**Desktop CNC engraving router with a fourth, rotary axis**

**Who and why**
- Sign engravers, schools and model makers who mark flat panels and round parts on one bench machine.

**Work**
- 300 x 400 mm blanks lie flat. Engraved field at least 250 x 350 mm, tool lift at least 50 mm.
- Stock up to 60 mm thick passes under the moving parts and can be engraved.
- Round work up to 30 mm diameter and 250 mm long turns under the tool. The rotary drive stays on while flat blanks are cut.
- Work and fixtures up to 15 kg.
- 3.175 mm cutter shanks, at least 10,000 rpm; rapid moves 4,000 mm/min.
- Under a 10 N side force the tool gives no more than 0.1 mm.
- Running the tool into the work must not damage the guides.
- Axes can be moved by hand with the power off. Tool height is set electrically.

**Size and mass**
- At most 550 wide, 850 deep (rotary unit fitted) and 430 mm high; 25 kg without the control box.

**Control box (existing, separate)**
- Supplies 50 V, 6.2 A for the spindle and 24 V, 5 A for two-phase steppers up to 2 A; 430 W in all. Nothing above 60 V DC on the machine.
- Sockets: round M16 x 1, four with 4 pins and one with 6; barrel 5.5 x 2.1 for a 5 V probe input.

**Environment**
- Indoors, 10 to 35 °C, dry dust and chips of wood, plastic and aluminium; a few hours a day.

**Business**
- 1,500 a year. Works cost at most €600 without the box.
- We have CNC mills, lathes, saws and an assembly hall. Regular suppliers do castings, sheet metal, laser cutting, profiles, mouldings, plating and anodising, and catalogue drive parts.

---

**What the cutter can do to the machine**

I start at the tool. The 60 V limit rules out a mains router, so I take a brushed 52 mm DC spindle: 50 V, 0.2 N m at 11,000 rpm, with an ER11 collet. That is 0.2 x 1,152 = 230 W at the shaft. At an assumed 75% efficiency it draws 6.1 A of the box's 6.2 A; below 74.3% it would draw too much. At the edge of a 3.175 mm cutter, 0.2 N m is 126 N. That is my side load; normal engraving is nearer 10 N.

**What moves**

A moving table must sweep its own length plus its travel: 400 + 350 = 750 mm, and a rotary unit riding on its front adds about 130. That makes 880 mm against 850 allowed. So the bed stands still and a gantry moves over it.

One screw should drive the gantry from the middle, so its cross member runs under the bed, with 3 mm of air. The price is that the bed is held only at its ends. A solid bed of 530 x 320 x 15 mm with T-slots weighs 5.6 kg. Two hollow extruded planks weigh 2.9 kg. The whole machine comes to about 23 kg, so the solid bed would break the 25 kg limit. Each plank has a second moment of about 30,000 mm⁴, so 150 N in the middle of one plank bends it about 0.2 mm.

**Force for the axes**

A toothed belt on an 8 mm radius pulley turns 0.4 N m into only 50 N, stretches under load and lets the slide drop when the power goes off. A trapezoidal screw loses most of the torque and wears into backlash. I use rolled 12 x 4 ball screws, driven directly by 0.4 N m NEMA 23 steppers: 0.9 x 2π x 0.4 / 0.004 = 570 N at stall with their full 1.8 A. The guides don't stand that, so the box's drivers are set to 0.3 A for these three, and an axis stalls at 570 x 0.3 / 1.8 = 95 N. Engraving needs about 10 N. The rapid speed needs 1,000 rpm. I expect the motors to manage up to a third of their full torque there, so the sixth that 0.3 A gives, 0.067 N m, should still be there, which must be tested. The Z screw needs about 0.01 N m to hold the slide. Detent and drag should hold about 0.03 N m without current, so I fit no brake.

All three motors stand in line with their screws. The size limits allow it, and it saves belts. Each has a rear shaft with a handwheel for moves with the power off. At the motor, a double-row angular contact bearing rated 2.6 kN static takes the thrust both ways. A turned cap clamps it and also centres the motor spacer. The far bearing floats in a plain bore, so a warm screw can grow. In the carriage's top plate the step under the fixed bearing is only 1.5 mm thick, so the cap screws get 0.5 N m.

**Rods held only at their ends**

Supported rails would be stiffer, but the €600 decides for plain hardened rods: 16 mm on X and Y, with one size of bush, and 12 mm on Z. The worst case is a Z stall at full current. 570 N acts 118 mm ahead of the X rods, which are 68 mm apart. That puts 990 N sideways and 285 N upward on each rod. Over the 368 mm span, with free ends, the stress is about 235 MPa, which hardened shafting bears. Each of the two bushes on an X rod then sees about 515 N, against a rating of 774 N. The Y bushes are worse off. The stall acts 82 mm ahead of them, and the two on a rod have their centres only 37 mm apart: 570 x 82 / 2 / 37 = 630 N a bush, plus up to 300 N of lift with the carriage at one side. That is more than the 774 N they may run at, but under the roughly 1,180 N that catalogues allow them standing still. If the two rods share the moment unevenly, little or nothing is left.

Stiffness is the weaker side. With 10 N at the cutter's tip on the bed, 143 mm below the X axis, the X rods alone give about 0.04 mm if their ends are clamped and 0.15 mm if they are free. The truth lies between, and the other axes add to it.

**A carriage wrapped round its beam**

The X block runs behind an extruded beam. Two 12 mm plates reach over and under the beam to the Z rods in front. The beam and a rear cover keep chips off the X drive, as the bed does for Y. The lowest point under the carriage is 70.5 mm above the bed.

The Z slide travels 61 mm. With a cutter standing 20 mm out, the tip lifts 53 mm above the bed. For thicker stock the spindle is clamped up to 25 mm higher, which lifts the tip to 78 mm. That costs the user two screws and saves height.

Dowels square the axes: two in the left Y block, one under each upright (the right one in a slot, because the beam sets the span) and two at each carriage plate.

**The fourth axis, ahead of the bed**

From shaft end to jaw face the rotary unit is 125 mm long. Standing on the bed, it would leave about 250 mm of the 378 mm that the cutter reaches there, and flat work needs 350. So it hangs on the front member, with its axis 35 mm above the bed. The tailstock bolts into the T-slots and lifts off for flat work.

A direct 0.4 N m motor gives 27 N on 30 mm work. A 3 to 1 XL belt gives 1.2 N m and 80 N for little money. The belt and both pulleys slide on together, and slots in the motor plate set the tension. Two 6001 bearings carry the shaft, with a shim chosen to leave no end float.

**How it is made**

At 1,500 a year the planks alone use over four tonnes of section, so extrusion is plainly right there. I carry it through the members, blocks, carriage plates, slide, beam, cover and spacers. Each is a constant section that is sawn and drilled, and bored where a bearing, bush or rod sits. The members' notches, the X block's seats, two ball nut pockets, the clamp's slit and the spacers' windows are milled. Extruded holes for those bores keep 1.25 mm of stock a side. The uprights and motor plate are laser-cut 6061. The cross member and tailstock foot start as flat bar. The handwheels are ABS moulded round a brass bush that holds the set screw. The touch plate's base is ABS too, to insulate its steel puck. Motors, screws, bushes, chuck, chains and plugs are catalogue parts.

**Cables**

Z and spindle cables run through a small drag chain behind the beam. The X cable joins them in a larger chain on a tray at the left. Both chains bend at 40 mm radius, eight times the 5 mm cable, and their bars snap open. P-clips take the pull.

**Putting it together**

The Y rods, with their blocks, and the Y screw go into the rear member, then the front member closes the base. The cross member and bed follow. The portal is built on the bench, complete with carriage and motors, and set on its dowels. Rails, feet, spindle, cover and chains come next, and the rotary unit, tailstock, plugs and touch plate last. Later, a window in each spacer lets a key reach the coupling, and the rotary unit returns to its dowels after removal.

**Against the brief**

- Field and lift: met, 285 x 378 mm on the bed and 53 mm of lift above it; the last 17 mm of the Y travel lie ahead of the bed. The bed takes a 300 x 400 blank, but its edges can't all be engraved in one setting.
- Stock 60 mm thick: met, 70 mm passes; thick work needs the spindle re-clamped.
- Round work: met, 34 mm diameter, with about 375 mm in the cutter's reach, since the collet nut must stay clear of the jaws. The rotary drive stays on for flat work.
- 15 kg on the bed: met. With the load in the middle I estimate up to 14 kg on the front left foot, and a load farther forward adds to that. The machine's own share there is about 10 kg, so a load right over the foot makes 10 + 15 = 25 kg. Each foot is rated for 30 kg.
- Spindle speed and shank: met, 11,000 rpm and 3.175 mm. Rapid speed: to be tested.
- 0.1 mm at 10 N: not shown, and to be tested. To the X rods' 0.04 to 0.15 mm the give of the other rods and the bushes must be added; if the sum passes 0.1 mm, the X rods must be thicker or supported. The gantry, about 11 kg, also sags the Y rods 0.05 to 0.2 mm at mid-travel; skimming a spoilboard removes most of that.
- Tool run into the work: missed. The Z bushes reach their static moment at an estimated 350 N of plunge, and at full current the motor can push 570 N, which also leaves the Y bushes little or nothing in hand. A side load of 126 N is within their limit, but the 252 N of the spindle's peak torque isn't, and at full current X and Y can push 570 N too. The tip is 63 mm ahead of the Z bushes and 120 mm below their middle, so sideways they stand only about 350 x 63 / 120 = 180 N. So the box's drivers are set to 0.3 A, and each of the three screws pushes 95 N at most. X and Y together make 95 x 1.41 = 134 N, which the Z bushes stand. With Z pushing as well they see about 21 N m, close to their limit of 350 x 0.063 = 22 N m. At rapid speed the momentum of the turning motors and screws adds to this push, and the model has nothing that softens such a blow: its force must be worked out and tested. If it takes the Z bushes past their limit, they and their rods must grow. The rapid speed must be tested with this setting, and the hold on the slide with no current at all. Of the box's drivers I know only the upper end, 2 A, so it must be confirmed that they can be set as low as 0.3 A.
- Hand moves and electric tool setting: met, by handwheels on X, Y and Z, the chuck on the rotary axis, and the touch plate.
- Size: met, 489 wide, 749 deep, 389 mm high. Mass: met, about 23 kg.
- Box, plugs and voltage: plugs and voltage met, at most 50 V. The 430 W isn't shown: it hangs on the spindle's efficiency, and peak torque takes 12.5 A for up to 5 s. The supplier must confirm the current at full load, and the box's peak limit must be asked; failing either, the spindle's torque must be limited.
- Dust: to be tested; bushes, nuts and bearings are sealed or shielded.
- 10 to 35 °C, a few hours a day: not shown. At full load the spindle turns 307 - 230 = 77 W into heat, so it must be run at 35 °C, and its supplier must give the brushes' life.
- €600: not costed; it must be priced from quotes before release. Plain rods, open-loop steppers, a brushed spindle and sawn sections serve it.

There are no limit switches; the end plates are the stops. The rotary axis slips at 80 N on 30 mm work, and the other three at 95 N, before the cutter stalls. This machine engraves and takes light cuts.

design.py (build123d, millimetres) builds the pieces and their assembly, and ends with product, the parts list, where each made piece names the folder of its shop programs. Its other words: bodies: what moves as one, the first standing still; joins: how the copies of a body hold; joints: a tree, each at 0 in the pose drawn; loops: pins that close a linkage; couples: gears, screws, belts and cables; cables: drawn only; order: each copy with the way it comes from, and how far; show: about six seconds of the product at work; carries: the load of its use; yearly: how many are made in a year; spec: the ratings, loads, sizes and flows of such a product; drives: what moves each axis; tools: tool points with their payload; unit: two parts of one bought reducer or screw. Part 1 of 4:

FILE: design.py
"""Engraving router with its rotary axis, tailstock and touch plate."""

import math
from collections import namedtuple

from build123d import *


# ---------------------------------------------------------------- standard sizes
# thread: pitch, clearance hole, counterbore, cap head, hexagon key
Thread = namedtuple("Thread", "pitch clear sink head key")
METRIC = {3: Thread(0.5, 3.4, 6.5, 5.5, 2.5), 4: Thread(0.7, 4.5, 8, 7, 3), 5: Thread(0.8, 5.5, 9.5, 8.5, 4), 6: Thread(1, 6.6, 11, 10, 5)}
WASHER = {3: (3.2, 9, 0.8), 4: (4.3, 9, 0.8), 5: (5.3, 10, 1), 6: (6.4, 12, 1.6), 8: (8.4, 16, 1.6)}  # bore, outside, thickness
Bearing = namedtuple("Bearing", "bore d w race")
SCREW_BEARING = Bearing(8, 22, 7, 12.5)  # 608
FIXED_BEARING = SCREW_BEARING._replace(w=11)  # 30/8, two rows of balls in angular contact
SHAFT_BEARING = Bearing(12, 28, 8, 17.1)  # 6001
Bush = namedtuple("Bush", "rod d length span ring")
BIG_BUSH = Bush(16, 28, 37, 26.5, 1.6)  # LM16UU
Z_BUSH = Bush(12, 21, 57, 46, 1.3)  # LM12LUU
CLIP_GROOVE_D, CLIP_GROOVE_W, CLIP_T = 29.4, 1.3, 1.2  # DIN 472 28
DOWEL_D, DOWEL_L, DOWEL_PRESS, DOWEL_SLIP, DOWEL_DEPTH = 4, 10, 3.98, 4.02, 7  # ISO 2338 m6 and its two reamers
LEAD_IN, SMALL_LEAD_IN = 0.5, 0.3
BORE_STOCK, SEAT_STOCK = 1.25, 0.8  # what extruded sections have more: a side in their holes, and on faces that are milled
PLATE = 12.7

# NEMA 23 stepper
MOTOR_S, MOTOR_L, MOTOR_FLANGE, MOTOR_FRONT, MOTOR_REAR = 56.4, 41, 5, 8, 12
MOTOR_PITCH, MOTOR_PILOT, MOTOR_SHAFT, MOTOR_FLAT = 47.14, 38.1, 6.35, 5.85
MOTOR_SHAFT_L, A_MOTOR_SHAFT_L, MOTOR_FLAT_L, MOTOR_TAIL_L, ROTOR_D = 18, 21, 15, 10.5, 36
MOTOR_LEAD = (0, MOTOR_S / 2 + 3, MOTOR_REAR / 2 - MOTOR_L)
SPACER_S, SPACER_L, SPACER_BORE, WINDOW_W, WINDOW_L = 57, 30, 38.2, 12, 26
COUPLING_D, COUPLING_L, COUPLING_HUB, COUPLING_GAP, COUPLING_SET = 19, 20, 6.5, 0.5, 3.2
WHEEL_D, WHEEL_H, WHEEL_WALL, WHEEL_FLUTES, WHEEL_GAP = 42, 12, 2, 15, 1

# Ball screw 12 x 4 with a flanged nut. A nut at each end clamps a bearing's inner ring on the screw's shoulder. The bearing at the motor
# takes the thrust both ways: a cap clamps it on a step, and centres the motor's spacer on it. The far bearing floats in a plain bore.
SCREW_D, SCREW_LEAD, SCREW_END, SCREW_PASS = 12, 4, 10.5, 17
LOCK_NUT_H, FIXED_SEAT, BEARING_SUNK = 4, 10.5, 3.5  # under the carriage the far bearing is sunk for its thin nut
CAP_T, CAP_BORE, CAP_PITCH, CAP_PLAY, CAP_ROOM, CAP_SUNK, CAP_GAP = 3, 19, 21, 0.03, 39, 2.5, 0.4
BEARING_PROUD = FIXED_BEARING.w - FIXED_SEAT
NUT_D, NUT_L, NUT_FLANGE_D, NUT_FLANGE_T, NUT_FLATS, NUT_PCD, NUT_SINK = 24, 30, 40, 10, 30, 32, 4.5

# ---------------------------------------------------------------- base
FOOT_D, FOOT_H, FOOT_SEAT, FOOT_X, FOOT_Y = 25, 10, 2.8, 142, 12.5
RAIL, RAIL_T, RAIL_SCREW_Y, RAIL_SCREW_Z = 31.75, 3.175, 6, 22
BED_W, BED_L, BED_T, BED_TOP, BED_FRONT = 320, 530, 15, 90, -262
SLOT_PITCH, SLOT_W, SLOT_ROOM, SLOT_LIP, SLOT_FLOOR, BED_WALL, BED_SCREW_Y = 50, 8, 15, 2.5, 3, 2.4, 6.5
MEMBER_T, MEMBER_LIP, MEMBER_BEVEL_Z = 18, 5, 79
FRONT_GROOVES, REAR_GROOVES, FIXTURE_X, FIXTURE_Z = (42, 67, 71, 75), (43, 51, 59), 90, 59
Y_ROD_X, Y_ROD_Z, Y_SCREW_Z = 130, 38, 42
Y_ROD_SEAT, X_ROD_SEAT, Z_ROD_SEAT = 10, 7, 3.5
TRAY_W, TRAY_R = 33, 3
PLANK_W = BED_W / 2
BED_SEAT = BED_TOP - BED_T
BASE_FRONT, BASE_REAR = BED_FRONT - MEMBER_LIP, BED_FRONT + BED_L
BASE_L = BASE_REAR - BASE_FRONT
MEMBER_Z = FOOT_H + RAIL_T
NOTCH_X, NOTCH_TOP = BED_W / 2 - RAIL_T, FOOT_H + RAIL + 0.5
SLOTS = (-SLOT_PITCH, 0, SLOT_PITCH)
Y_ROD_L = BASE_L - 2 * (MEMBER_T - Y_ROD_SEAT)

# ---------------------------------------------------------------- gantry; its y runs from the front of the cross member
GANTRY_Y, Y_TRAVEL = 147, 395
GANTRY_LEFT, GANTRY_RIGHT = -189, 179  # inner faces; the chain runs in the wider gap
CROSS_W, CROSS_TOP = 101.6, 72
BLOCK_L, BLOCK_SCREW_X, BLOCK_SCREW_Y, BLOCK_DOWEL_X, BLOCK_DOWEL_Y = 80, 18, 28, 10, 34
UPRIGHT_DOWEL_Y, DOWEL_SLOT = CROSS_W / 2, 1.5
Y_NUT_Y, HOUSING_SCREW_Y = 36, 22
UPRIGHT_TOP, UPRIGHT_REAR, UPRIGHT_KNEE, UPRIGHT_NECK, UPRIGHT_HEEL, UPRIGHT_BEVEL = 285, 116, 130, 211, (115, 147), 6
UPRIGHT_SCREW_EDGE = 12  # the rear thread passes behind the corner screw's counterbore
UPRIGHT_SCREWS = (UPRIGHT_SCREW_EDGE, CROSS_W - UPRIGHT_SCREW_EDGE)
CORNER_FOOT, CORNER_H, CORNER_T, CORNER_L, CORNER_Y, CORNER_R, CORNER_SCREW_X, CORNER_SCREW_Z = 18, 25, 7, 38, 78, 2, 13.5, 17
BEAM_Y, BEAM_Z, BEAM_H, BEAM_T, BEAM_PORT_Y, BEAM_PORT_Z = 56, 231, 106, 10, 7, 46
X_AXIS_Y, X_AXIS_Z, X_ROD_Z = 87, 233, 34
COVER_T, COVER_FLANGE, COVER_BOTTOM, COVER_LEDGE, COVER_TOP_SCREW, COVER_SCREWS = 2.5, 15, 184, 32, 108, (189.5, 266)
CROSS_Z = CROSS_TOP - PLATE
SPAN = GANTRY_RIGHT - GANTRY_LEFT
GANTRY_MID = (GANTRY_LEFT + GANTRY_RIGHT) / 2
GANTRY_W = SPAN + 2 * PLATE
X_ROD_L = SPAN + 2 * X_ROD_SEAT

# ---------------------------------------------------------------- carriage and Z slide; their origin is on the Z screw
CARRIAGE_X, X_TRAVEL = 82, 285
CARRIAGE_W, CARRIAGE_T, CARRIAGE_H, CHANNEL_W, CHANNEL_D = BLOCK_L, 12, 120, 36, 1
CARRIAGE_FRONT, TOP_PLATE_REAR, BOTTOM_PLATE_REAR = -30, 116, 70
Z_AHEAD, Z_ROD_X = 55, 27
X_BLOCK_HALF, X_BLOCK_NECK, NUT_POCKET, PLATE_DOWEL_X, PLATE_DOWEL_Y = 17, 10, 10.5, 34, 5
SLIDE_Z, SLIDE_H, Z_TRAVEL, Z_BELOW = 180, 52, 61, 6
SLIDE_REAR, SLIDE_FRONT, SLIDE_NECK, SLIDE_LIP, SLIDE_LIP_W = 17, -15, 26, 0.5, 3
Z_NUT_SUNK, Z_NUT_ROOM, Z_NUT_CORNER = 5, 0.3, 7  # the nut's flange lies in a pocket, level with the bushes' ends
SPINDLE_Y, SPINDLE_D, CLAMP_R, CLAMP_FLAT = -63, 52, 31.5, 30.2
FIN_FRONT, FIN_T, FIN_PITCH, FIN_ROOT, FINS = -13, 3.8, 8.3, 30.5, 5
LUG_T, SLIT_W, LUG_GROOVE, CLAMP_SCREW_X, CLAMP_SCREW_Z = 9.5, 3, 0.7, 34.2, (12, 40)
NOSE_Z, COLLET_NUT_H, HOLDER_TOP, CAN_Z, CAN_L, FAN_Z, FAN_D, FAN_H = 108, 12, 39, 47, 88, 144, 56, 20  # the rest from the nose
CARRIAGE_LOW, CARRIAGE_HIGH = X_AXIS_Z - CARRIAGE_H / 2, X_AXIS_Z + CARRIAGE_H / 2
Z_SCREW_Y = GANTRY_Y + X_AXIS_Y - Z_AHEAD
Z_ROD_L = CARRIAGE_H + 2 * Z_ROD_SEAT

# ---------------------------------------------------------------- rotary axis; its origin is on the shaft, at the motor plate
A_X, A_Y, A_HEIGHT, A_CENTRE = -PLANK_W / 2 + SLOT_PITCH / 2, -358, 35, 55  # A_HEIGHT above the bed, A_CENTRE above its own base
HEAD_W, HEAD_L, HEAD_TOP = 68, 35, 26
A_BASE_T, A_BASE_SETBACK, A_FLANGE_H, A_RIB_W, A_CROOK_R = 10, 10, 45, 24, 6.5
A_SCREW_X, A_SCREW_Y, A_SCREW_Z, A_DOWEL_X, A_DOWEL_Y, A_DOWEL_Z = 20, 23, 57, 27, 16, 33  # heights count from the bench
A_PLATE_T, A_PLATE_LEFT, A_PLATE_RIGHT, A_PLATE_LOW, A_PLATE_R, A_PLATE_PASS = 6.35, -113, 31, -42, 4, 26
A_PLATE_SCREWS, A_SLOT, A_SLOT_W = ((-29, 21), (-27, -34), (22, -34)), 4, 6
BELT_PITCH, BELT_W, BELT_TEETH, BELT_Y, SMALL_TEETH, BIG_TEETH, MOTOR_DROP = 5.08, 9.5, 53, -21.5, 10, 30, 9  # XL
BELT_LAND, BELT_BACK, PULLEY_FACE, PULLEY_FLANGE, PULLEY_DISH, BIG_HUB, SMALL_HUB = 0.254, 0.8, 11, 1.5, 3, 6, 9
COLLAR_D, COLLAR_STEP, CHUCK_Y, NOSE_THREAD, NOSE_L, TAIL_THREAD, SHAFT_END, SHAFT_FLAT = 22, 17, 47, 14, 11, 10, -39, 11.2
SLEEVE_D, SLEEVE_BORE = 15.875, 12.1
SHIM_D, SHIM_T = 18, 0.5  # chosen from 0.1 to 0.8 in steps of 0.05, so that the tight shaft nut leaves no end float
CHUCK_D, CHUCK_L, SCROLL_D, SCROLL_L, JAW_W, JAW_OPENING = 65, 26, 68, 11, 9, 16
A_Z = BED_TOP + A_HEIGHT
HEAD_LOW = A_BASE_T - A_CENTRE
A_BASE_L = BASE_FRONT - A_Y
PULLEY_HALF = PULLEY_FACE / 2 + PULLEY_FLANGE
BIG_HUB_Y, A_NUT_Y = BELT_Y + PULLEY_HALF + BIG_HUB, BELT_Y - PULLEY_HALF + PULLEY_DISH
BEARING_GAP = HEAD_L - 2 * SHAFT_BEARING.w
INNER_SLEEVE_L, OUTER_SLEEVE_L = BEARING_GAP - SHIM_T, -BIG_HUB_Y

# tailstock; its origin is on the axis, at the front of the body
TAIL_Y, TAIL_W, TAIL_L, TAIL_TOP, TAIL_BORE_L, TAIL_LOCK_Y = -48, 25.4, 42, 12, 32, 6
TAIL_FOOT_W, TAIL_FOOT_L, TAIL_FOOT_T, TAIL_FOOT_Y, TAIL_SCREW_Y, TAIL_FIX_Y = 69.85, 60, 11, 20, 16, 12
TENON_W, TENON_L, TENON_H, TAIL_DOWEL_X, TAIL_DOWEL_Y = SLOT_W - 0.2, 5, PLATE - TAIL_FOOT_T, 8, 15
CENTRE_D, CENTRE_PLAY, CENTRE_L, CENTRE_OUT, CENTRE_TIP = 12, 0.03, 67, 36, 0.6
FEED_L, FEED_IN_CENTRE, FEED_IN_KNOB, KNOB_D, KNOB_H, KNOB_HUB_H, KNOB_BORE = 50, 9, 11, 32, 21, 10, 12
TAIL_LOW, CENTRE_IN = TAIL_FOOT_T - A_HEIGHT, CENTRE_L - CENTRE_OUT
KNOB_Y = CENTRE_IN - FEED_IN_CENTRE + FEED_L - FEED_IN_KNOB

# touch plate
PROBE_AT, PROBE_D, PROBE_H, PROBE_WALL, PUCK_D, PUCK_Z, PUCK_TOP = (-381, -308), 54, 13, 2, 25, 7, 18
PUCK_SPIGOT, PROBE_HOLE, PROBE_NOTCH = 6, 6.8, 5

# drag chains and cables
LINK_P, LINK_H, LINK_HUB, LINK_BAR, LINK_TURN, CHAIN_R, CHAIN_LIFT = 20, 15, 6.5, 2, 33, 40, 0.2
CHAIN_SCREW_PITCH, CABLE_D, LEAD_D, WRAP_D, PROBE_LEAD_D, CLIP_LEAD_D = 9, 5, 4, 12, 3, 1.5
P_CLIP_T, P_CLIP_W, P_CLIP_SCREW, P_CLIP_LEG = 1.2, 10, 8, 13  # the screw and the legs' ends lie so far from the loop's inside
TOP_CLIP_AT, UPRIGHT_CLIP_Z, UPRIGHT_CLIP_LEAN = (-27, 70), 160, 14
TRAY_CLIP_AT = (-188, 261)
Chain = namedtuple("Chain", "name width plane fixed free end")  # links that lie still, links that roll, place of the last pin
Y_CHAIN_X, Y_CHAIN_START, X_CHAIN_Y, X_CHAIN_START, X_CHAIN_END = -175.5, 232, 135.5, -182, 5
Y_CHAIN_END, CHAIN_BRACKET_L, CHAIN_BRACKET_LEG = 25, 26, 25.4
Y_CHAIN_Z = MEMBER_Z + CHAIN_LIFT + LINK_H / 2
X_CHAIN_Z = CARRIAGE_HIGH - CHAIN_LIFT - LINK_H / 2 - 2 * CHAIN_R
LEDGE_Z = X_CHAIN_Z - LINK_H / 2 - CHAIN_LIFT
CHAIN_BRACKET_Z = Y_CHAIN_Z + 2 * CHAIN_R + LINK_H / 2 + CHAIN_LIFT
Y_CHAIN = Chain("Y", 24, Plane((Y_CHAIN_X, Y_CHAIN_START, Y_CHAIN_Z), x_dir=(0, -1, 0), z_dir=(-1, 0, 0)), 13, 17, Y_CHAIN_START - GANTRY_Y - Y_CHAIN_END)
X_CHAIN = Chain("X", 22, Plane((X_CHAIN_START, GANTRY_Y + X_CHAIN_Y, X_CHAIN_Z), x_dir=(1, 0, 0), z_dir=(0, -1, 0)), 9, 14, CARRIAGE_X + X_CHAIN_END - X_CHAIN_START)

WAY = {"+X": (1, 0, 0), "-X": (-1, 0, 0), "+Y": (0, 1, 0), "-Y": (0, -1, 0), "+Z": (0, 0, 1), "-Z": (0, 0, -1)}
BOTH = (-1, 1)
UP = (Align.CENTER, Align.CENTER, Align.MIN)
DOWN = (Align.CENTER, Align.CENTER, Align.MAX)


# ---------------------------------------------------------------- holes
# A pattern of like holes: its kind, its diameter or thread, the face it starts on, its mouths, its depth, and a counterbore's depth.
Holes = namedtuple("Holes", "kind d face points depth through sink", defaults=(True, 0))


def clearance(thread, face, points, depth, sink=0):
    return Holes("clear", thread, face, points, depth, True, sink)


def tapped(thread, face, points, depth, through=False):
    return Holes("tap", thread, face, points, depth, through)


def seat(d, face, points, depth, through=False):
    """A bored or reamed H7 hole with a lead-in."""
    return Holes("seat", d, face, points, depth, through)


def opening(d, face, points, depth, through=True):
    return Holes("open", d, face, points, depth, through)


def reamed(d, face, points, depth=DOWEL_DEPTH, through=False):
    """Holes for dowels, which are pressed into one piece and slip into the other."""
    return Holes("dowel", d, face, points, depth, through)


def core_depth(holes):
    """A blind thread is drilled two pitches deeper than it is tapped."""
    return holes.depth + 2 * METRIC[holes.d].pitch


def mouths(holes, lift=0):
    return [Plane(p, z_dir=WAY[holes.face]).offset(lift).location for p in holes.points]


def cut_holes(table):
    """Cuts the patterns into the part that is being built."""
    for h in table.values():
        with Locations(*mouths(h)):
            Cylinder((METRIC[h.d].clear if h.kind == "clear" else h.d) / 2, h.depth, align=DOWN, mode=Mode.SUBTRACT)
            if h.sink:
                Cylinder(METRIC[h.d].sink / 2, h.sink, align=DOWN, mode=Mode.SUBTRACT)
            if h.kind == "tap" and not h.through:
                Cylinder((h.d - METRIC[h.d].pitch) / 2, core_depth(h), align=DOWN, mode=Mode.SUBTRACT)
            if lead := {"seat": LEAD_IN, "dowel": SMALL_LEAD_IN}.get(h.kind):
                Cone(h.d / 2, h.d / 2 + lead, lead, align=DOWN, mode=Mode.SUBTRACT)


def square(pitch):
    return [(u * pitch / 2, v * pitch / 2) for u in BOTH for v in BOTH]


def mirrored(half):
    """A closed outline from its right half."""
    return [*half, *[(-u, v) for u, v in reversed(half) if u]]


def outline(points, mode=Mode.ADD):
    """A polygon in the sketch that is being built, whichever way round its corners run."""
    area = sum(a[0] * b[1] - a[1] * b[0] for a, b in zip(points, [*points[1:], points[0]]))
    return Polygon(*(points if area > 0 else points[::-1]), align=None, mode=mode)


def span(u0, u1, v0, v1, mode=Mode.ADD):
    return outline([(u0, v0), (u1, v0), (u1, v1), (u0, v1)], mode)


def turned(profile, axis=Axis.Z):
    """Revolves (radius, length) points into the part that is being built."""
    with BuildSketch(Plane.XZ if axis == Axis.Z else Plane.XY) as half:
        outline(profile)
    revolve(half.sketch, axis)


def solve(rising, low, high):
    """Where a rising function passes zero."""
    for _ in range(36):
        mid = (low + high) / 2
        low, high = (mid, high) if rising(mid) < 0 else (low, mid)
    return low


MOTOR_HOLES = square(MOTOR_PITCH)
NUT_HOLES = square(NUT_PCD / math.sqrt(2))
NUT_TAP = 12
CLIP_SEAT = BIG_BUSH.length  # two bushes lie end to end between the circlips
CHAIN_HOLES = [(LINK_P / 2, side * CHAIN_SCREW_PITCH / 2) for side in BOTH]  # along and across an end link


def screw_end_holes(fixed, face, centre, thick):
    """Where a ball screw passes a plate: the plain bore of its floating bearing, or the seat of its fixed one, with the recess and threads for the cap."""
    if not fixed:
        return {"bearing": seat(SCREW_BEARING.d, face, [centre], thick, True)}
    floor = Plane(centre, z_dir=WAY[face]).offset(-CAP_SUNK)
    return {
        "screw": opening(SCREW_PASS, face, [centre], thick),
        "cap": opening(CAP_ROOM, face, [centre], CAP_SUNK, False),
        "bearing": seat(FIXED_BEARING.d, face, [tuple(floor.origin)], FIXED_SEAT - CAP_SUNK),
        "cap screws": tapped(3, face, [tuple(floor.from_local_coords(p)) for p in square(CAP_PITCH)], 7),
    }


# ---------------------------------------------------------------- base pieces
def bed_section():
    with BuildSketch(Plane.XZ) as section:
        span(-PLANK_W / 2, PLANK_W / 2, 0, BED_T)
        roof, knee, rib = BED_T - SLOT_LIP, SLOT_FLOOR + 4, SLOT_ROOM / 2 + BED_WALL
        for x in SLOTS:  # T-slots 8 wide, for M6 slot nuts
            slot = [(SLOT_W / 2 + 0.5, SLOT_FLOOR), (SLOT_ROOM / 2, knee), (SLOT_ROOM / 2, roof), (SLOT_W / 2, roof), (SLOT_W / 2, BED_T)]
            outline([(x + u, z) for u, z in mirrored(slot)], Mode.SUBTRACT)
            for side in BOTH:  # a hollow to each side of it
                far = (SLOT_PITCH - BED_WALL) / 2 - (2 if x * side > 0 else 0)
                hollow = [(rib, roof), (rib, knee - 0.8), (rib - 2.8, BED_WALL), (far, BED_WALL), (far, roof)]
                outline([(x + side * u, z) for u, z in hollow], Mode.SUBTRACT)
        for side in BOTH:  # open channels along the edges
            span(side * (PLANK_W / 2 - 5.5), side * PLANK_W / 2, BED_WALL, roof, Mode.SUBTRACT)
        fillet(section.vertices(), 0.5)
    return section.sketch


# The rear screws have button heads: the slots open there, and slot nuts and tailstock slide in over them.
BED_HOLES = {end: clearance(4, "+Z", [(x, y, SLOT_FLOOR) for x in SLOTS], SLOT_FLOOR) for end, y in (("front", BED_SCREW_Y), ("rear", BED_L - BED_SCREW_Y))}


def make_bed_plank():
    with BuildPart() as plank:
        extrude(bed_section(), BED_L, dir=WAY["+Y"])
        cut_holes(BED_HOLES)
    return plank.part


def member_section(front):
    """An end member: its outer face is y = 0, and heights count from the bench."""
    with BuildSketch(Plane.YZ) as section:
        span(0, MEMBER_T, MEMBER_Z, BED_SEAT)
        if front:  # the bevelled lip that closes the bed's ends
            outline([(0, BED_SEAT), (MEMBER_LIP, BED_SEAT), (MEMBER_LIP, BED_TOP), (MEMBER_LIP - 1.8, BED_TOP), (0, MEMBER_BEVEL_Z)])
        for z in FRONT_GROOVES if front else REAR_GROOVES:
            outline([(0, z - 0.8), (0.6, z), (0, z + 0.8)], Mode.SUBTRACT)
    return section.sketch


def member_holes(front):
    bed_y = BED_SCREW_Y + (MEMBER_LIP if front else 0)
    holes = {
        **screw_end_holes(not front, "-Y", (0, 0, Y_SCREW_Z), MEMBER_T),
        "rod screws": clearance(6, "-Y", [(s * Y_ROD_X, 0, Y_ROD_Z) for s in BOTH], MEMBER_T),
        "rods": seat(BIG_BUSH.rod, "+Y", [(s * Y_ROD_X, MEMBER_T, Y_ROD_Z) for s in BOTH], Y_ROD_SEAT),
        "bed": tapped(4, "+Z", [(s * PLANK_W / 2 + x, bed_y, BED_SEAT) for s in BOTH for x in SLOTS], 10.5),
        "feet": tapped(4, "-Z", [(s * FOOT_X, FOOT_Y, MEMBER_Z) for s in BOTH], 11.5),
        "left rail": tapped(5, "-X", [(-NOTCH_X, RAIL_SCREW_Y, RAIL_SCREW_Z)], 14.5),
        "right rail": tapped(5, "+X", [(NOTCH_X, RAIL_SCREW_Y, RAIL_SCREW_Z)], 14.5),
    }
    if front:
        holes["rotary"] = tapped(6, "-Y", [(A_X + s * A_SCREW_X, 0, A_SCREW_Z) for s in BOTH], MEMBER_T, True)
        holes["rotary dowels"] = reamed(DOWEL_SLIP, "-Y", [(A_X + s * A_DOWEL_X, 0, A_DOWEL_Z) for s in BOTH])
    else:
        holes["motor"] = tapped(5, "-Y", [(u, 0, Y_SCREW_Z + v) for u, v in MOTOR_HOLES], 12)
        holes["fixtures"] = tapped(6, "-Y", [(s * FIXTURE_X, 0, FIXTURE_Z) for s in BOTH], 12)
    return holes


def end_member(front):
    with BuildPart() as member:
        extrude(member_section(front), BED_W / 2, both=True)
        with BuildSketch(Plane.XZ):  # notches for the side rails
            for side in BOTH:
                span(side * NOTCH_X, side * BED_W / 2, MEMBER_Z, NOTCH_TOP)
        extrude(amount=-MEMBER_T, mode=Mode.SUBTRACT)
        cut_holes(member_holes(front))
    return member.part


def make_front_member():
    return end_member(True)


def make_rear_member():
    return end_member(False)


RAIL_HOLES = {
    "members": clearance(5, "-X", [(0, s * (BASE_L / 2 - RAIL_SCREW_Y), RAIL_SCREW_Z - FOOT_H) for s in BOTH], RAIL_T),
    "feet": clearance(4, "-Z", [(BED_W / 2 - FOOT_X, s * (BASE_L / 2 - FOOT_Y), 0) for s in BOTH], RAIL_T),
}


def make_side_rail():
    with BuildPart() as rail:
        with BuildSketch(Plane.XZ):
            span(0, RAIL, 0, RAIL_T)
            span(0, RAIL_T, 0, RAIL)
        extrude(amount=BASE_L / 2, both=True)
        cut_holes(RAIL_HOLES)
    return rail.part


BASE_MID = (BASE_FRONT + BASE_REAR) / 2
TRAY_HOLES = {
    **RAIL_HOLES,
    "chain": clearance(3, "+Z", [(Y_CHAIN_X + BED_W / 2 + v, Y_CHAIN_START - u - BASE_MID, RAIL_T) for u, v in CHAIN_HOLES], RAIL_T),
    "clip": clearance(4, "+Z", [(TRAY_CLIP_AT[0] + BED_W / 2, TRAY_CLIP_AT[1] - BASE_MID, RAIL_T)], RAIL_T),
}


def tray_rail_section():
    """The left rail carries the drag chain's tray."""
    with BuildSketch(Plane.XZ) as section:
        span(-TRAY_W, RAIL, 0, RAIL_T)
        span(0, RAIL_T, 0, RAIL)
        fillet(section.vertices().sort_by_distance((0, RAIL_T, 0))[0], TRAY_R)
    return section.sketch


def make_chain_tray_rail():
    with BuildPart() as rail:
        extrude(tray_rail_section(), BASE_L / 2, both=True)
        cut_holes(TRAY_HOLES)
    return rail.part


# ---------------------------------------------------------------- gantry pieces
def cut_clip_grooves(centres, way, start=CLIP_SEAT):
    """Two circlip grooves in each bore, which start so far from its middle."""
    with Locations(*[Plane(c, z_dir=Vector(WAY[way]) * s).offset(start) for c in centres for s in BOTH]):
        Cylinder(CLIP_GROOVE_D / 2, CLIP_GROOVE_W, align=UP, mode=Mode.SUBTRACT)


Y_BLOCK_TOP, HOUSING_TOP = CROSS_Z - Y_ROD_Z, CROSS_Z - Y_SCREW_Z


def y_block_section():
    with BuildSketch(Plane.XZ) as section:
        outline(mirrored([(9, -19), (19, -9), (19, 0), (24, 5), (24, Y_BLOCK_TOP)]))
        fillet(section.vertices(), 1)
        Circle(BIG_BUSH.d / 2 - BORE_STOCK, mode=Mode.SUBTRACT)
    return section.sketch


Y_BLOCK_HOLES = {
    "bushes": seat(BIG_BUSH.d, "-Y", [(0, -BLOCK_L / 2, 0)], BLOCK_L, True),
    "cross member": tapped(5, "+Z", [(u * BLOCK_SCREW_X, v * BLOCK_SCREW_Y, Y_BLOCK_TOP) for u in BOTH for v in BOTH], 10.5),
    "dowels": reamed(DOWEL_PRESS, "+Z", [(BLOCK_DOWEL_X, s * BLOCK_DOWEL_Y, Y_BLOCK_TOP) for s in BOTH]),
}


def make_y_bearing_block():
    with BuildPart() as block:
        extrude(y_block_section(), BLOCK_L / 2, both=True)
        cut_holes(Y_BLOCK_HOLES)
        cut_clip_grooves([(0, 0, 0)], "+Y")
    return block.part


def housing_section():
    with BuildSketch(Plane.XZ) as section:
        outline(mirrored([(15, -17), (23, -9), (23, HOUSING_TOP)]))
        fillet(section.vertices(), 1)
        Circle(NUT_D / 2 - BORE_STOCK, mode=Mode.SUBTRACT)
    return section.sketch


HOUSING_HOLES = {
    "nut": seat(NUT_D, "-Y", [(0, 0, 0)], NUT_L, True),
    "flange": tapped(4, "-Y", [(u, 0, v) for u, v in NUT_HOLES], NUT_TAP),
    "cross member": tapped(5, "+Z", [(s * BLOCK_SCREW_X, HOUSING_SCREW_Y, HOUSING_TOP) for s in BOTH], 10.5),
}


def make_y_nut_housing():
    with BuildPart() as housing:
        extrude(housing_section(), NUT_L, dir=WAY["+Y"])
        cut_holes(HOUSING_HOLES)
    return housing.part


UPRIGHT_X = (GANTRY_LEFT - PLATE / 2, GANTRY_RIGHT + PLATE / 2)
# Dowels in the left Y block and in both uprights square X to Y. The right block and the nut housing line up on their rod and screw.
CROSS_HOLES = {
    "block dowels": reamed(DOWEL_SLIP, "+Z", [(x - Y_ROD_X, CROSS_W / 2 + y, PLATE) for x, y, _ in Y_BLOCK_HOLES["dowels"].points], PLATE, True),
    "upright dowel": reamed(DOWEL_SLIP, "+Z", [(UPRIGHT_X[0], UPRIGHT_DOWEL_Y, PLATE)]),
    "blocks": clearance(5, "+Z", [(s * Y_ROD_X + x, CROSS_W / 2 + y, PLATE) for s in BOTH for x, y, _ in Y_BLOCK_HOLES["cross member"].points], PLATE, 5.5),
    "housing": clearance(5, "+Z", [(x, Y_NUT_Y + y, PLATE) for x, y, _ in HOUSING_HOLES["cross member"].points], PLATE, 5.5),
    "uprights": clearance(6, "+Z", [(x, y, PLATE) for x in UPRIGHT_X for y in UPRIGHT_SCREWS], PLATE),
    "corners": tapped(5, "+Z", [(GANTRY_LEFT + CORNER_SCREW_X, CORNER_Y, PLATE), (GANTRY_RIGHT - CORNER_SCREW_X, CORNER_Y, PLATE)], PLATE, True),
}


def dowel_slot():
    """The right upright's dowel lies in a slot, since the beam sets the span."""
    with BuildSketch(Plane.XY.offset(PLATE)) as slot:
        with Locations((UPRIGHT_X[1], UPRIGHT_DOWEL_Y)):
            SlotCenterToCenter(DOWEL_SLOT, DOWEL_SLIP)
    return slot.sketch


def make_cross_member():
    with BuildPart() as bar:
        with BuildSketch():
            span(GANTRY_LEFT - PLATE, GANTRY_RIGHT + PLATE, 0, CROSS_W)
        extrude(amount=PLATE)
        cut_holes(CROSS_HOLES)
        extrude(dowel_slot(), -DOWEL_DEPTH, mode=Mode.SUBTRACT)
    return bar.part


UPRIGHT_OUTLINE = [
    (0, CROSS_TOP), (CROSS_W, CROSS_TOP), (CROSS_W, UPRIGHT_HEEL[0]), (UPRIGHT_REAR, UPRIGHT_HEEL[1]), (UPRIGHT_REAR, UPRIGHT_TOP),
    (BEAM_Y + UPRIGHT_BEVEL, UPRIGHT_TOP), (BEAM_Y, UPRIGHT_TOP - UPRIGHT_BEVEL), (BEAM_Y, UPRIGHT_NECK), (0, UPRIGHT_KNEE),
]
UPRIGHT_CROOK_R = 10
CHAIN_BRACKET_Y = Y_CHAIN_END + LINK_P / 2
CHAIN_BRACKET_HOLES = {
    "upright": clearance(4, "+X", [(RAIL_T, s * 7, CHAIN_BRACKET_LEG - 7) for s in BOTH], RAIL_T),
    "chain": clearance(3, "-Z", [(Y_CHAIN_X - GANTRY_LEFT + v, 0, 0) for _, v in CHAIN_HOLES], RAIL_T),
}


def upright_section():
    """The inner face of an upright; heights count from the bench."""
    with BuildSketch(Plane.YZ) as section:
        outline(UPRIGHT_OUTLINE)
        for crook in (UPRIGHT_OUTLINE[2], UPRIGHT_OUTLINE[7]):
            fillet(section.vertices().sort_by_distance((*crook, 0))[0], UPRIGHT_CROOK_R)
    return section.sketch


def upright_holes(side):
    outer, inner, x = "+X" if side > 0 else "-X", "-X" if side > 0 else "+X", side * PLATE
    holes = {
        **screw_end_holes(side < 0, outer, (x, X_AXIS_Y, X_AXIS_Z), PLATE),
        "rod screws": clearance(6, outer, [(x, X_AXIS_Y, X_AXIS_Z + s * X_ROD_Z) for s in BOTH], PLATE),
        "beam": clearance(5, outer, [(x, BEAM_Y + BEAM_PORT_Y, BEAM_Z + s * BEAM_PORT_Z) for s in BOTH], PLATE, 5.5),
        "corner": clearance(5, outer, [(x, CORNER_Y, CROSS_TOP + CORNER_SCREW_Z)], PLATE, 7),
        "rods": seat(BIG_BUSH.rod, inner, [(0, X_AXIS_Y, X_AXIS_Z + s * X_ROD_Z) for s in BOTH], X_ROD_SEAT),
        "cross member": tapped(6, "-Z", [(x / 2, y, CROSS_TOP) for y in UPRIGHT_SCREWS], 14),
        "dowel": reamed(DOWEL_PRESS, "-Z", [(x / 2, UPRIGHT_DOWEL_Y, CROSS_TOP)]),
        "cover top": tapped(5, "+Z", [(x / 2, COVER_TOP_SCREW, UPRIGHT_TOP)], 11),
        "cover rear": tapped(5, "+Y", [(x / 2, UPRIGHT_REAR, z) for z in COVER_SCREWS], 11),
    }
    if side < 0:
        holes["motor"] = tapped(5, outer, [(x, X_AXIS_Y + u, X_AXIS_Z + v) for u, v in MOTOR_HOLES], PLATE, True)
        holes["chain"] = tapped(4, inner, [(0, CHAIN_BRACKET_Y + y, CHAIN_BRACKET_Z + z) for _, y, z in CHAIN_BRACKET_HOLES["upright"].points], 9)
        holes["clip"] = tapped(4, "+Y", [(x / 2, UPRIGHT_REAR, UPRIGHT_CLIP_Z)], 10.5)
    return holes


def upright(side):
    with BuildPart() as plate:
        extrude(upright_section(), PLATE, dir=(side, 0, 0))
        cut_holes(holes := upright_holes(side))
        with Locations(*mouths(holes["dowel"], -DOWEL_DEPTH)):  # the drill's point
            Cone(0, DOWEL_PRESS / 2, 0.3 * DOWEL_PRESS, align=DOWN, mode=Mode.SUBTRACT)
    return plate.part


def make_left_upright():
    return upright(-1)


def make_right_upright():
    return upright(1)


def make_chain_bracket():
    with BuildPart() as bracket:
        with BuildSketch(Plane.XZ):
            span(0, CHAIN_BRACKET_LEG, 0, RAIL_T)
            span(0, RAIL_T, 0, CHAIN_BRACKET_LEG)
        extrude(amount=CHAIN_BRACKET_L / 2, both=True)
        cut_holes(CHAIN_BRACKET_HOLES)
    return bracket.part


def corner_section():
    with BuildSketch(Plane.XZ) as section:
        outline([(0, 0), (CORNER_FOOT, 0), (CORNER_FOOT, CORNER_T), (CORNER_T, CORNER_T), (CORNER_T, CORNER_H), (0, CORNER_H)])
        crook, *corners = section.vertices().sort_by_distance((CORNER_T, CORNER_T, 0))
        fillet(corners, 0.8)
        fillet(section.vertices().sort_by_distance(crook)[0], CORNER_R)
    return section.sketch


CORNER_HOLES = {
    "cross member": clearance(5, "+Z", [(CORNER_SCREW_X, 0, CORNER_T)], CORNER_T),
    "upright": tapped(5, "-X", [(0, 0, CORNER_SCREW_Z)], CORNER_T, True),
}


def make_corner_bracket():
    with BuildPart() as bracket:
        extrude(corner_section(), CORNER_L / 2, both=True)
        cut_holes(CORNER_HOLES)
    return bracket.part


def beam_section():
    top, boss, wall = BEAM_H / 2, BEAM_PORT_Z - 7, 2
    with BuildSketch(Plane.YZ) as section:
        span(0.8, BEAM_T, -boss, boss)
        for s in BOTH:
            outline([(y, s * z) for y, z in [(0.8, boss), (13, boss), (13, top - 2.5), (17, top - 2.5), (17, top), (0, top), (0, boss + 4), (0.8, boss + 3)]])
            outline([(0, s * (top - 5.3)), (0.6, s * (top - 4.5)), (0, s * (top - 3.7))], Mode.SUBTRACT)
        with Locations(((BEAM_T + 0.8) / 2, 0)):  # three cells
            with GridLocations(0, (2 * boss + wall) / 3, 1, 3):
                RectangleRounded(BEAM_T - 0.8 - 2 * wall, (2 * boss - 2 * wall) / 3, 1, mode=Mode.SUBTRACT)
        with Locations(*[(BEAM_PORT_Y, s * BEAM_PORT_Z) for s in BOTH]):  # screw ports at the core size of M5
            Circle((5 - METRIC[5].pitch) / 2, mode=Mode.SUBTRACT)
    return section.sketch


BEAM_HOLES = {face: tapped(5, face, [(side * SPAN / 2, BEAM_PORT_Y, s * BEAM_PORT_Z) for s in BOTH], 15) for side, face in ((-1, "-X"), (1, "+X"))}


def make_beam():
    with BuildPart() as beam:
        extrude(beam_section(), SPAN / 2, both=True)
        cut_holes(BEAM_HOLES)
    return beam.part


def cover_section():
    """The rear cover: y = 0 lies on the uprights' rear edges, and heights count from the bench."""
    with BuildSketch(Plane.YZ) as section:
        span(0, COVER_T, COVER_BOTTOM, UPRIGHT_TOP + COVER_T)
        span(-COVER_FLANGE, 0, UPRIGHT_TOP, UPRIGHT_TOP + COVER_T)
        span(0, COVER_LEDGE, LEDGE_Z - COVER_T, LEDGE_Z)
        for z in (LEDGE_Z + 10, X_AXIS_Z + 12, X_AXIS_Z + 25):
            outline([(COVER_T, z - 0.6), (COVER_T - 0.4, z), (COVER_T, z + 0.6)], Mode.SUBTRACT)
    return section.sketch


COVER_HOLES = {
    "top": clearance(5, "+Z", [(x - GANTRY_MID, COVER_TOP_SCREW - UPRIGHT_REAR, UPRIGHT_TOP + COVER_T) for x in UPRIGHT_X], COVER_T),
    "rear": clearance(5, "+Y", [(x - GANTRY_MID, COVER_T, z) for x in UPRIGHT_X for z in COVER_SCREWS], COVER_T),
    "chain": clearance(3, "-Z", [(X_CHAIN_START - GANTRY_MID + u, X_CHAIN_Y - UPRIGHT_REAR + v, LEDGE_Z - COVER_T) for u, v in CHAIN_HOLES], COVER_T),
}


def make_rear_cover():
    with BuildPart() as cover:
        extrude(cover_section(), GANTRY_W / 2, both=True)
        cut_holes(COVER_HOLES)
    return cover.part


# ---------------------------------------------------------------- carriage pieces
def x_block_section(stock=0):
    """stock: what the extrusion has more on the two seats of the carriage plates."""
    shoulder, top = X_ROD_Z + 10, CARRIAGE_H / 2 + stock
    with BuildSketch(Plane.YZ) as section:
        half = [(X_BLOCK_HALF, shoulder), (X_BLOCK_NECK, shoulder + X_BLOCK_HALF - X_BLOCK_NECK), (X_BLOCK_NECK, top)]
        outline(mirrored([*[(y, -z) for y, z in reversed(half)], *half]))
        fillet(section.vertices().filter_by_position(Axis.Y, 1 - top, top - 1), 0.8)
        Circle(NUT_D / 2 - BORE_STOCK, mode=Mode.SUBTRACT)
        with Locations((0, -X_ROD_Z), (0, X_ROD_Z)):
            Circle(BIG_BUSH.d / 2 - BORE_STOCK, mode=Mode.SUBTRACT)
    return section.sketch


X_NUT_X, NUT_POCKET_W = BLOCK_L / 2 - NUT_POCKET, NUT_FLATS + 3
X_BLOCK_HOLES = {
    "bushes": seat(BIG_BUSH.d, "+X", [(BLOCK_L / 2, 0, s * X_ROD_Z) for s in BOTH], BLOCK_L, True),
    "nut": seat(NUT_D, "+X", [(X_NUT_X, 0, 0)], BLOCK_L - NUT_POCKET, True),
    "flange": tapped(4, "+X", [(X_NUT_X, u, v) for u, v in NUT_HOLES], NUT_TAP),
    "top": tapped(5, "+Z", [(s * Z_ROD_X, 0, CARRIAGE_H / 2) for s in BOTH], 8.3),
    "bottom": tapped(5, "-Z", [(s * Z_ROD_X, 0, -CARRIAGE_H / 2) for s in BOTH], 8.3),
    "top dowels": reamed(DOWEL_PRESS, "+Z", [(s * PLATE_DOWEL_X, PLATE_DOWEL_Y, CARRIAGE_H / 2) for s in BOTH]),
    "bottom dowels": reamed(DOWEL_PRESS, "-Z", [(s * PLATE_DOWEL_X, PLATE_DOWEL_Y, -CARRIAGE_H / 2) for s in BOTH]),
}


def make_x_bearing_block():
    with BuildPart() as block:
        extrude(x_block_section(), BLOCK_L / 2, both=True)
        with BuildSketch(Plane.YZ.offset(X_NUT_X)):  # the nut's flange lies below the end face
            Rectangle(2 * X_BLOCK_HALF, NUT_POCKET_W)
        extrude(amount=NUT_POCKET, mode=Mode.SUBTRACT)
        cut_holes(X_BLOCK_HOLES)
        cut_clip_grooves([(0, 0, s * X_ROD_Z) for s in BOTH], "+X")
    return block.part


def carriage_section():
    """The section of both carriage plates; z = 0 is the face toward the slide."""
    half, t = CARRIAGE_W / 2, CARRIAGE_T
    with BuildSketch(Plane.XZ) as section:
        edge = [(half, 0), (half, t / 2 - 2.5), (half - 1.5, t / 2 - 1), (half - 1.5, t / 2 + 1), (half, t / 2 + 2.5), (half, t)]
        outline(mirrored([*edge, (CHANNEL_W / 2 + CHANNEL_D, t), (CHANNEL_W / 2, t - CHANNEL_D)]))
    return section.sketch


def carriage_holes(top):
    floor = CARRIAGE_T - CHANNEL_D
    thick = CARRIAGE_T if top else floor  # the spacer stands on the lands beside the channel
    holes = {
        **screw_end_holes(top, "+Z", (0, 0, thick), thick),
        "rods": seat(Z_BUSH.rod, "-Z", [(s * Z_ROD_X, 0, 0) for s in BOTH], Z_ROD_SEAT),
        "dowels": reamed(DOWEL_SLIP, "-Z", [(s * PLATE_DOWEL_X, Z_AHEAD + PLATE_DOWEL_Y, 0) for s in BOTH]),
        "rod screws": clearance(5, "+Z", [(s * Z_ROD_X, 0, CARRIAGE_T) for s in BOTH], CARRIAGE_T, 5.5),
        "block": clearance(5, "+Z", [(s * Z_ROD_X, Z_AHEAD, CARRIAGE_T) for s in BOTH], CARRIAGE_T, 0 if top else 7),
    }
    if top:
        holes["motor"] = tapped(5, "+Z", [(u, v, CARRIAGE_T) for u, v in MOTOR_HOLES], CARRIAGE_T, True)
        holes["clip"] = tapped(4, "+Z", [(*TOP_CLIP_AT, CARRIAGE_T)], CARRIAGE_T, True)
        holes["chain"] = tapped(3, "-Z", [(X_CHAIN_END - u, X_CHAIN_Y - X_AXIS_Y + Z_AHEAD + v, 0) for u, v in CHAIN_HOLES], floor, True)
    return holes


def carriage_plate(top):
    with BuildPart() as plate:
        extrude(carriage_section().moved(Pos(0, CARRIAGE_FRONT, 0)), (TOP_PLATE_REAR if top else BOTTOM_PLATE_REAR) - CARRIAGE_FRONT, dir=WAY["+Y"])
        cut_holes(carriage_holes(top))
    return plate.part


def make_top_plate():
    return carriage_plate(True)


def make_bottom_plate():
    return carriage_plate(False)


LUG_Y = SPINDLE_Y + FIN_FRONT
REAR_LUG_T = 2 * FIN_PITCH + FIN_T - LUG_T - SLIT_W


def slide_section():
    half, flank, lip = CARRIAGE_W / 2, CARRIAGE_W / 2 - SLIDE_LIP, SLIDE_REAR - SLIDE_LIP_W
    with BuildSketch() as section:
        outline(mirrored([
            (SLIDE_NECK, SPINDLE_Y), (SLIDE_NECK, SLIDE_FRONT - 6), (SLIDE_NECK + 6, SLIDE_FRONT), (flank, SLIDE_FRONT), (flank, lip - SLIDE_LIP),
            (half, lip), (half, SLIDE_REAR),
        ]))
        with Locations((0, SPINDLE_Y)):
            Circle(CLAMP_R)
        span(-half, half, SPINDLE_Y - CLAMP_R, SPINDLE_Y - CLAMP_FLAT, Mode.SUBTRACT)
        span(-half, half, LUG_Y, LUG_Y + (FINS - 1) * FIN_PITCH + FIN_T)
        for side, first in ((-1, 0), (1, 2)):  # cooling ribs; on the right the first three are the clamp's lugs
            for k in range(first, FINS - 1):
                with Locations((side * half, LUG_Y + k * FIN_PITCH + (FIN_PITCH + FIN_T) / 2)):
                    RectangleRounded(2 * (half - FIN_ROOT), FIN_PITCH - FIN_T, 1, mode=Mode.SUBTRACT)
        for x in (-CLAMP_SCREW_X, CLAMP_SCREW_X):  # grooves that mark the line of the clamp's screws
            outline([(x - LUG_GROOVE, LUG_Y), (x, LUG_Y + LUG_GROOVE), (x + LUG_GROOVE, LUG_Y)], Mode.SUBTRACT)
        for d, centres in ((SPINDLE_D, [(0, SPINDLE_Y)]), (NUT_D, [(0, 0)]), (Z_BUSH.d, [(s * Z_ROD_X, 0) for s in BOTH])):
            with Locations(*centres):
                Circle(d / 2 - BORE_STOCK, mode=Mode.SUBTRACT)
    return section.sketch


Z_NUT_SEAT = SLIDE_H - Z_NUT_SUNK


def nut_pocket():
    """The pocket for the nut's flange; it is open to the rear."""
    with BuildSketch(Plane.XY.offset(Z_NUT_SEAT)) as pocket:
        with Locations((0, -NUT_FLANGE_D / 2 - Z_NUT_ROOM)):
            RectangleRounded(NUT_FLATS + 2 * Z_NUT_ROOM, NUT_FLANGE_D + Z_NUT_CORNER, Z_NUT_CORNER, align=(Align.CENTER, Align.MIN))
    return pocket.sketch


SLIDE_HOLES = {
    "spindle": seat(SPINDLE_D, "+Z", [(0, SPINDLE_Y, SLIDE_H)], SLIDE_H, True),
    "nut": seat(NUT_D, "+Z", [(0, 0, Z_NUT_SEAT)], Z_NUT_SEAT, True),
    "bushes": seat(Z_BUSH.d, "+Z", [(s * Z_ROD_X, 0, SLIDE_H) for s in BOTH], SLIDE_H, True),
    "flange": tapped(4, "+Z", [(u, v, Z_NUT_SEAT) for u, v in NUT_HOLES], NUT_TAP),
    "set screws": tapped(4, "+Y", [(s * Z_ROD_X, SLIDE_REAR, SLIDE_H / 2) for s in BOTH], SLIDE_REAR - Z_BUSH.d / 2 + 0.5, True),
    "clamp": clearance(5, "-Y", [(CLAMP_SCREW_X, LUG_Y, z) for z in CLAMP_SCREW_Z], LUG_T),
    "clamp threads": tapped(5, "-Y", [(CLAMP_SCREW_X, LUG_Y + LUG_T, z) for z in CLAMP_SCREW_Z], SLIT_W + REAR_LUG_T, True),
}


def make_z_slide():
    with BuildPart() as slide:
        extrude(slide_section(), SLIDE_H)
        extrude(nut_pocket(), Z_NUT_SUNK, mode=Mode.SUBTRACT)
        cut_holes(SLIDE_HOLES)
        with BuildSketch():  # the clamp's slit
            span(0, CARRIAGE_W / 2, LUG_Y + LUG_T, LUG_Y + LUG_T + SLIT_W)
        extrude(amount=SLIDE_H, mode=Mode.SUBTRACT)
    return slide.part


# ---------------------------------------------------------------- motor mounts
CAP_D, CAP_SKIRT = SPACER_BORE - CAP_PLAY, BEARING_PROUD + CAP_SUNK - CAP_GAP
CAP_HOLES = {"screws": clearance(3, "-Z", [(u, v, -CAP_T) for u, v in square(CAP_PITCH)], CAP_T + CAP_SKIRT)}


def make_bearing_cap():
    """It presses on the outer ring at z = 0. Its skirt, bored H7, fits over the ring, and its rim into the spacer."""
    r, ring, edge = CAP_D / 2, FIXED_BEARING.d / 2, SMALL_LEAD_IN
    with BuildPart() as cap:
        turned([
            (CAP_BORE / 2, -CAP_T), (r - LEAD_IN, -CAP_T), (r, LEAD_IN - CAP_T), (r, CAP_SKIRT - edge), (r - edge, CAP_SKIRT),
            (ring + edge, CAP_SKIRT), (ring, CAP_SKIRT - edge), (ring, 0), (CAP_BORE / 2, 0),
        ])
        cut_holes(CAP_HOLES)
    return cap.part


def spacer_section():
    with BuildSketch() as section:
        RectangleRounded(SPACER_S, SPACER_S, 2.5)
        Circle(SPACER_BORE / 2 - BORE_STOCK, mode=Mode.SUBTRACT)
        with Locations(*MOTOR_HOLES):
            Circle(METRIC[5].clear / 2, mode=Mode.SUBTRACT)
    return section.sketch


SPACER_HOLES = {
    "pilot": seat(SPACER_BORE, "-Z", [(0, 0, -SPACER_L)], SPACER_L, True),  # NEMA 23 pilot
    "lead-in": seat(SPACER_BORE, "+Z", [(0, 0, 0)], LEAD_IN),
}


def make_motor_spacer():
    with BuildPart() as spacer:
        extrude(spacer_section(), -SPACER_L)
        cut_holes(SPACER_HOLES)
        with BuildSketch(Plane.YZ):  # window for the coupling's key
            SlotOverall(2 * WINDOW_L, WINDOW_W, rotation=90)
        extrude(amount=SPACER_S, mode=Mode.SUBTRACT)
    return spacer.part


WHEEL_DRAFT, WHEEL_FLUTE_R, WHEEL_FLUTE_DEPTH, WHEEL_RIM, WHEEL_HUB_WALL, WHEEL_KEYHOLE = 1, 6, 1, 2.6, 1.3, 4.4
WHEEL_DISH_D, WHEEL_DISH = 12, 0.4
WHEEL_ROOM, WHEEL_R = WHEEL_H - WHEEL_WALL, WHEEL_D / 2

WHEEL_BUSH_D, WHEEL_BUSH_EDGE, WHEEL_BORE = 15.875, 0.5, MOTOR_SHAFT + 0.03
WHEEL_BUSH_HOLES = {"set screw": tapped(4, "+X", [(WHEEL_BUSH_D / 2, 0, WHEEL_ROOM / 2)], 5.5, True)}


def bush_blank():
    with BuildPart() as blank:
        Cylinder(WHEEL_BUSH_D / 2, WHEEL_ROOM, align=UP)
        fillet(blank.edges().sort_by(Axis.Z)[-1], WHEEL_BUSH_EDGE)
    return blank.part


def make_handwheel_bush():
    with BuildPart() as bush:  # knurled
        add(bush_blank())
        Hole(WHEEL_BORE / 2)
        cut_holes(WHEEL_BUSH_HOLES)
    return bush.part


def keyhole(start, end):
    """The way to the bush's set screw, between two radii; it widens outward for its core pin."""
    with BuildPart() as pin:
        with Locations(Plane((start, 0, WHEEL_ROOM / 2), z_dir=WAY["+X"])):
            Cone(*[WHEEL_KEYHOLE / 2 + x * math.tan(math.radians(WHEEL_DRAFT / 1.5)) for x in (start, end)], end - start, align=UP)
    return pin.part


def make_handwheel():
    """A fluted cup that is moulded round its bush, open toward the motor at z = 0."""
    lean, r, hub = math.tan(math.radians(WHEEL_DRAFT)), WHEEL_R, WHEEL_BUSH_D / 2 + WHEEL_HUB_WALL
    with BuildPart() as wheel:
        Cone(r, r - lean * WHEEL_H, WHEEL_H, align=UP)
        fillet(wheel.edges().sort_by(Axis.Z)[-1], 0.6)
        with PolarLocations(r + WHEEL_FLUTE_R - WHEEL_FLUTE_DEPTH, WHEEL_FLUTES):
            Cone(WHEEL_FLUTE_R, WHEEL_FLUTE_R + lean * WHEEL_H, WHEEL_H, align=UP, mode=Mode.SUBTRACT)
        with Locations((0, 0, WHEEL_H)):  # the shallow dish in its face
            Cone(WHEEL_DISH_D / 2 - 2 * WHEEL_DISH, WHEEL_DISH_D / 2, WHEEL_DISH, align=DOWN, mode=Mode.SUBTRACT)
        with BuildSketch(Plane.XZ) as hollow:
            outline([(hub, 0), (r - WHEEL_RIM, 0), (r - WHEEL_RIM - lean * WHEEL_ROOM, WHEEL_ROOM), (hub + lean * WHEEL_ROOM, WHEEL_ROOM)])
            fillet(hollow.vertices().group_by(Axis.Y)[-1], 0.3 * WHEEL_WALL)
        revolve(axis=Axis.Z, mode=Mode.SUBTRACT)
        add(bush_blank(), mode=Mode.SUBTRACT)
        add(keyhole(WHEEL_BORE, WHEEL_D / 2), mode=Mode.SUBTRACT)
    return wheel.part


# ---------------------------------------------------------------- rotary axis and tailstock
SMALL_R, BIG_R = (n * BELT_PITCH / (2 * math.pi) for n in (SMALL_TEETH, BIG_TEETH))


def belt_length(centres):
    lean = math.asin((BIG_R - SMALL_R) / centres)
    return 2 * centres * math.cos(lean) + BIG_R * (math.pi + 2 * lean) + SMALL_R * (math.pi - 2 * lean)


BELT_C = solve(lambda c: belt_length(c) - BELT_TEETH * BELT_PITCH, 50, 150)
A_MOTOR_X = -math.sqrt(BELT_C**2 - MOTOR_DROP**2)
HEAD_CLIP_SEAT = BEARING_GAP / 2 - CLIP_T  # the outer rings hold two circlips between them against their grooves' inner walls
HEAD_HOLES = {
    "bearings": seat(SHAFT_BEARING.d, "+Y", [(0, HEAD_L, 0)], HEAD_L, True),
    "lead-in": seat(SHAFT_BEARING.d, "-Y", [(0, 0, 0)], LEAD_IN),
    "plate": tapped(5, "-Y", [(x, 0, z) for x, z in A_PLATE_SCREWS], 10.5),
    "base": tapped(6, "-Z", [(s * A_SCREW_X, A_SCREW_Y, HEAD_LOW) for s in BOTH], 17),
    "dowels": reamed(DOWEL_SLIP, "-Z", [(s * A_DOWEL_X, A_DOWEL_Y, HEAD_LOW) for s in BOTH]),
}


def make_headstock():
    with BuildPart() as head:
        with BuildSketch(Plane.XZ):
            span(-HEAD_W / 2, HEAD_W / 2, HEAD_LOW, HEAD_TOP)
        extrude(amount=-HEAD_L)
        cut_holes(HEAD_HOLES)
        cut_clip_grooves([(0, HEAD_L / 2, 0)], "+Y", HEAD_CLIP_SEAT)
    return head.part


A_FLANGE_Y, A_FLANGE_LOW = A_BASE_L - A_BASE_T, -A_CENTRE - A_FLANGE_H


def rotary_base_section(stock=0):
    """stock: what the extrusion has more on the seat of the headstock and on the one toward the front member."""
    top, rear = HEAD_LOW + stock, A_BASE_L + stock
    with BuildSketch(Plane.YZ) as section:
        outline([(A_BASE_SETBACK, -A_CENTRE), (A_FLANGE_Y, A_FLANGE_LOW), (rear, A_FLANGE_LOW), (rear, top), (A_BASE_SETBACK, top)])
    return section.sketch


A_BASE_HOLES = {
    "member": clearance(6, "-Y", [(s * A_SCREW_X, A_FLANGE_Y, A_SCREW_Z - A_Z) for s in BOTH], A_BASE_T),
    "member dowels": reamed(DOWEL_PRESS, "+Y", [(s * A_DOWEL_X, A_BASE_L, A_DOWEL_Z - A_Z) for s in BOTH]),
    "headstock": clearance(6, "-Z", [(x, y, -A_CENTRE) for x, y, _ in HEAD_HOLES["base"].points], A_BASE_T),
    "headstock dowels": reamed(DOWEL_PRESS, "+Z", HEAD_HOLES["dowels"].points),
}


def make_rotary_base():
    """An angle with a rib that takes the tailstock's thrust; both seats are milled square, and dowels keep the axis in line when the unit is refitted."""
    with BuildPart() as base:
        extrude(rotary_base_section(), HEAD_W / 2, both=True)
        with BuildSketch(Plane.YZ.offset(A_RIB_W / 2), Plane.YZ.offset(-HEAD_W / 2)) as pockets:  # beside the rib
            span(A_BASE_SETBACK, A_FLANGE_Y, A_FLANGE_LOW, -A_CENTRE)
            fillet(pockets.vertices().sort_by_distance((A_FLANGE_Y, -A_CENTRE, 0))[0], A_CROOK_R)
        extrude(amount=(HEAD_W - A_RIB_W) / 2, mode=Mode.SUBTRACT)
        cut_holes(A_BASE_HOLES)
    return base.part


def motor_plate_section():
    with BuildSketch(Plane.XZ) as section:
        span(A_PLATE_LEFT, A_PLATE_RIGHT, A_PLATE_LOW, HEAD_TOP)
        fillet(section.vertices(), A_PLATE_R)
        Circle(A_PLATE_PASS / 2, mode=Mode.SUBTRACT)
    return section.sketch


def tension_slots():
    """The plate slides on its screws to tension the belt."""
    with BuildSketch(Plane.XZ) as slots:
        with Locations(*A_PLATE_SCREWS):
            SlotCenterToCenter(A_SLOT, A_SLOT_W)
    return slots.sketch


A_PLATE_HOLES = {
    "pilot": seat(SPACER_BORE, "+Y", [(A_MOTOR_X, 0, -MOTOR_DROP)], A_PLATE_T, True),  # NEMA 23 pilot
    "motor": tapped(5, "+Y", [(A_MOTOR_X + u, 0, v - MOTOR_DROP) for u, v in MOTOR_HOLES], A_PLATE_T, True),
}


def make_motor_plate():
    with BuildPart() as plate:
        extrude(motor_plate_section(), A_PLATE_T)
        extrude(tension_slots(), A_PLATE_T, mode=Mode.SUBTRACT)
        cut_holes(A_PLATE_HOLES)
    return plate.part


NOSE_RELIEF, TAIL_RELIEF = (12.4, 2), (7.8, 2.5)  # diameter, width
SHAFT_STEP = A_NUT_Y + 2.5
SHAFT_FLAT_Y, SHAFT_FLAT_L = BIG_HUB_Y - BIG_HUB / 2, 6.35
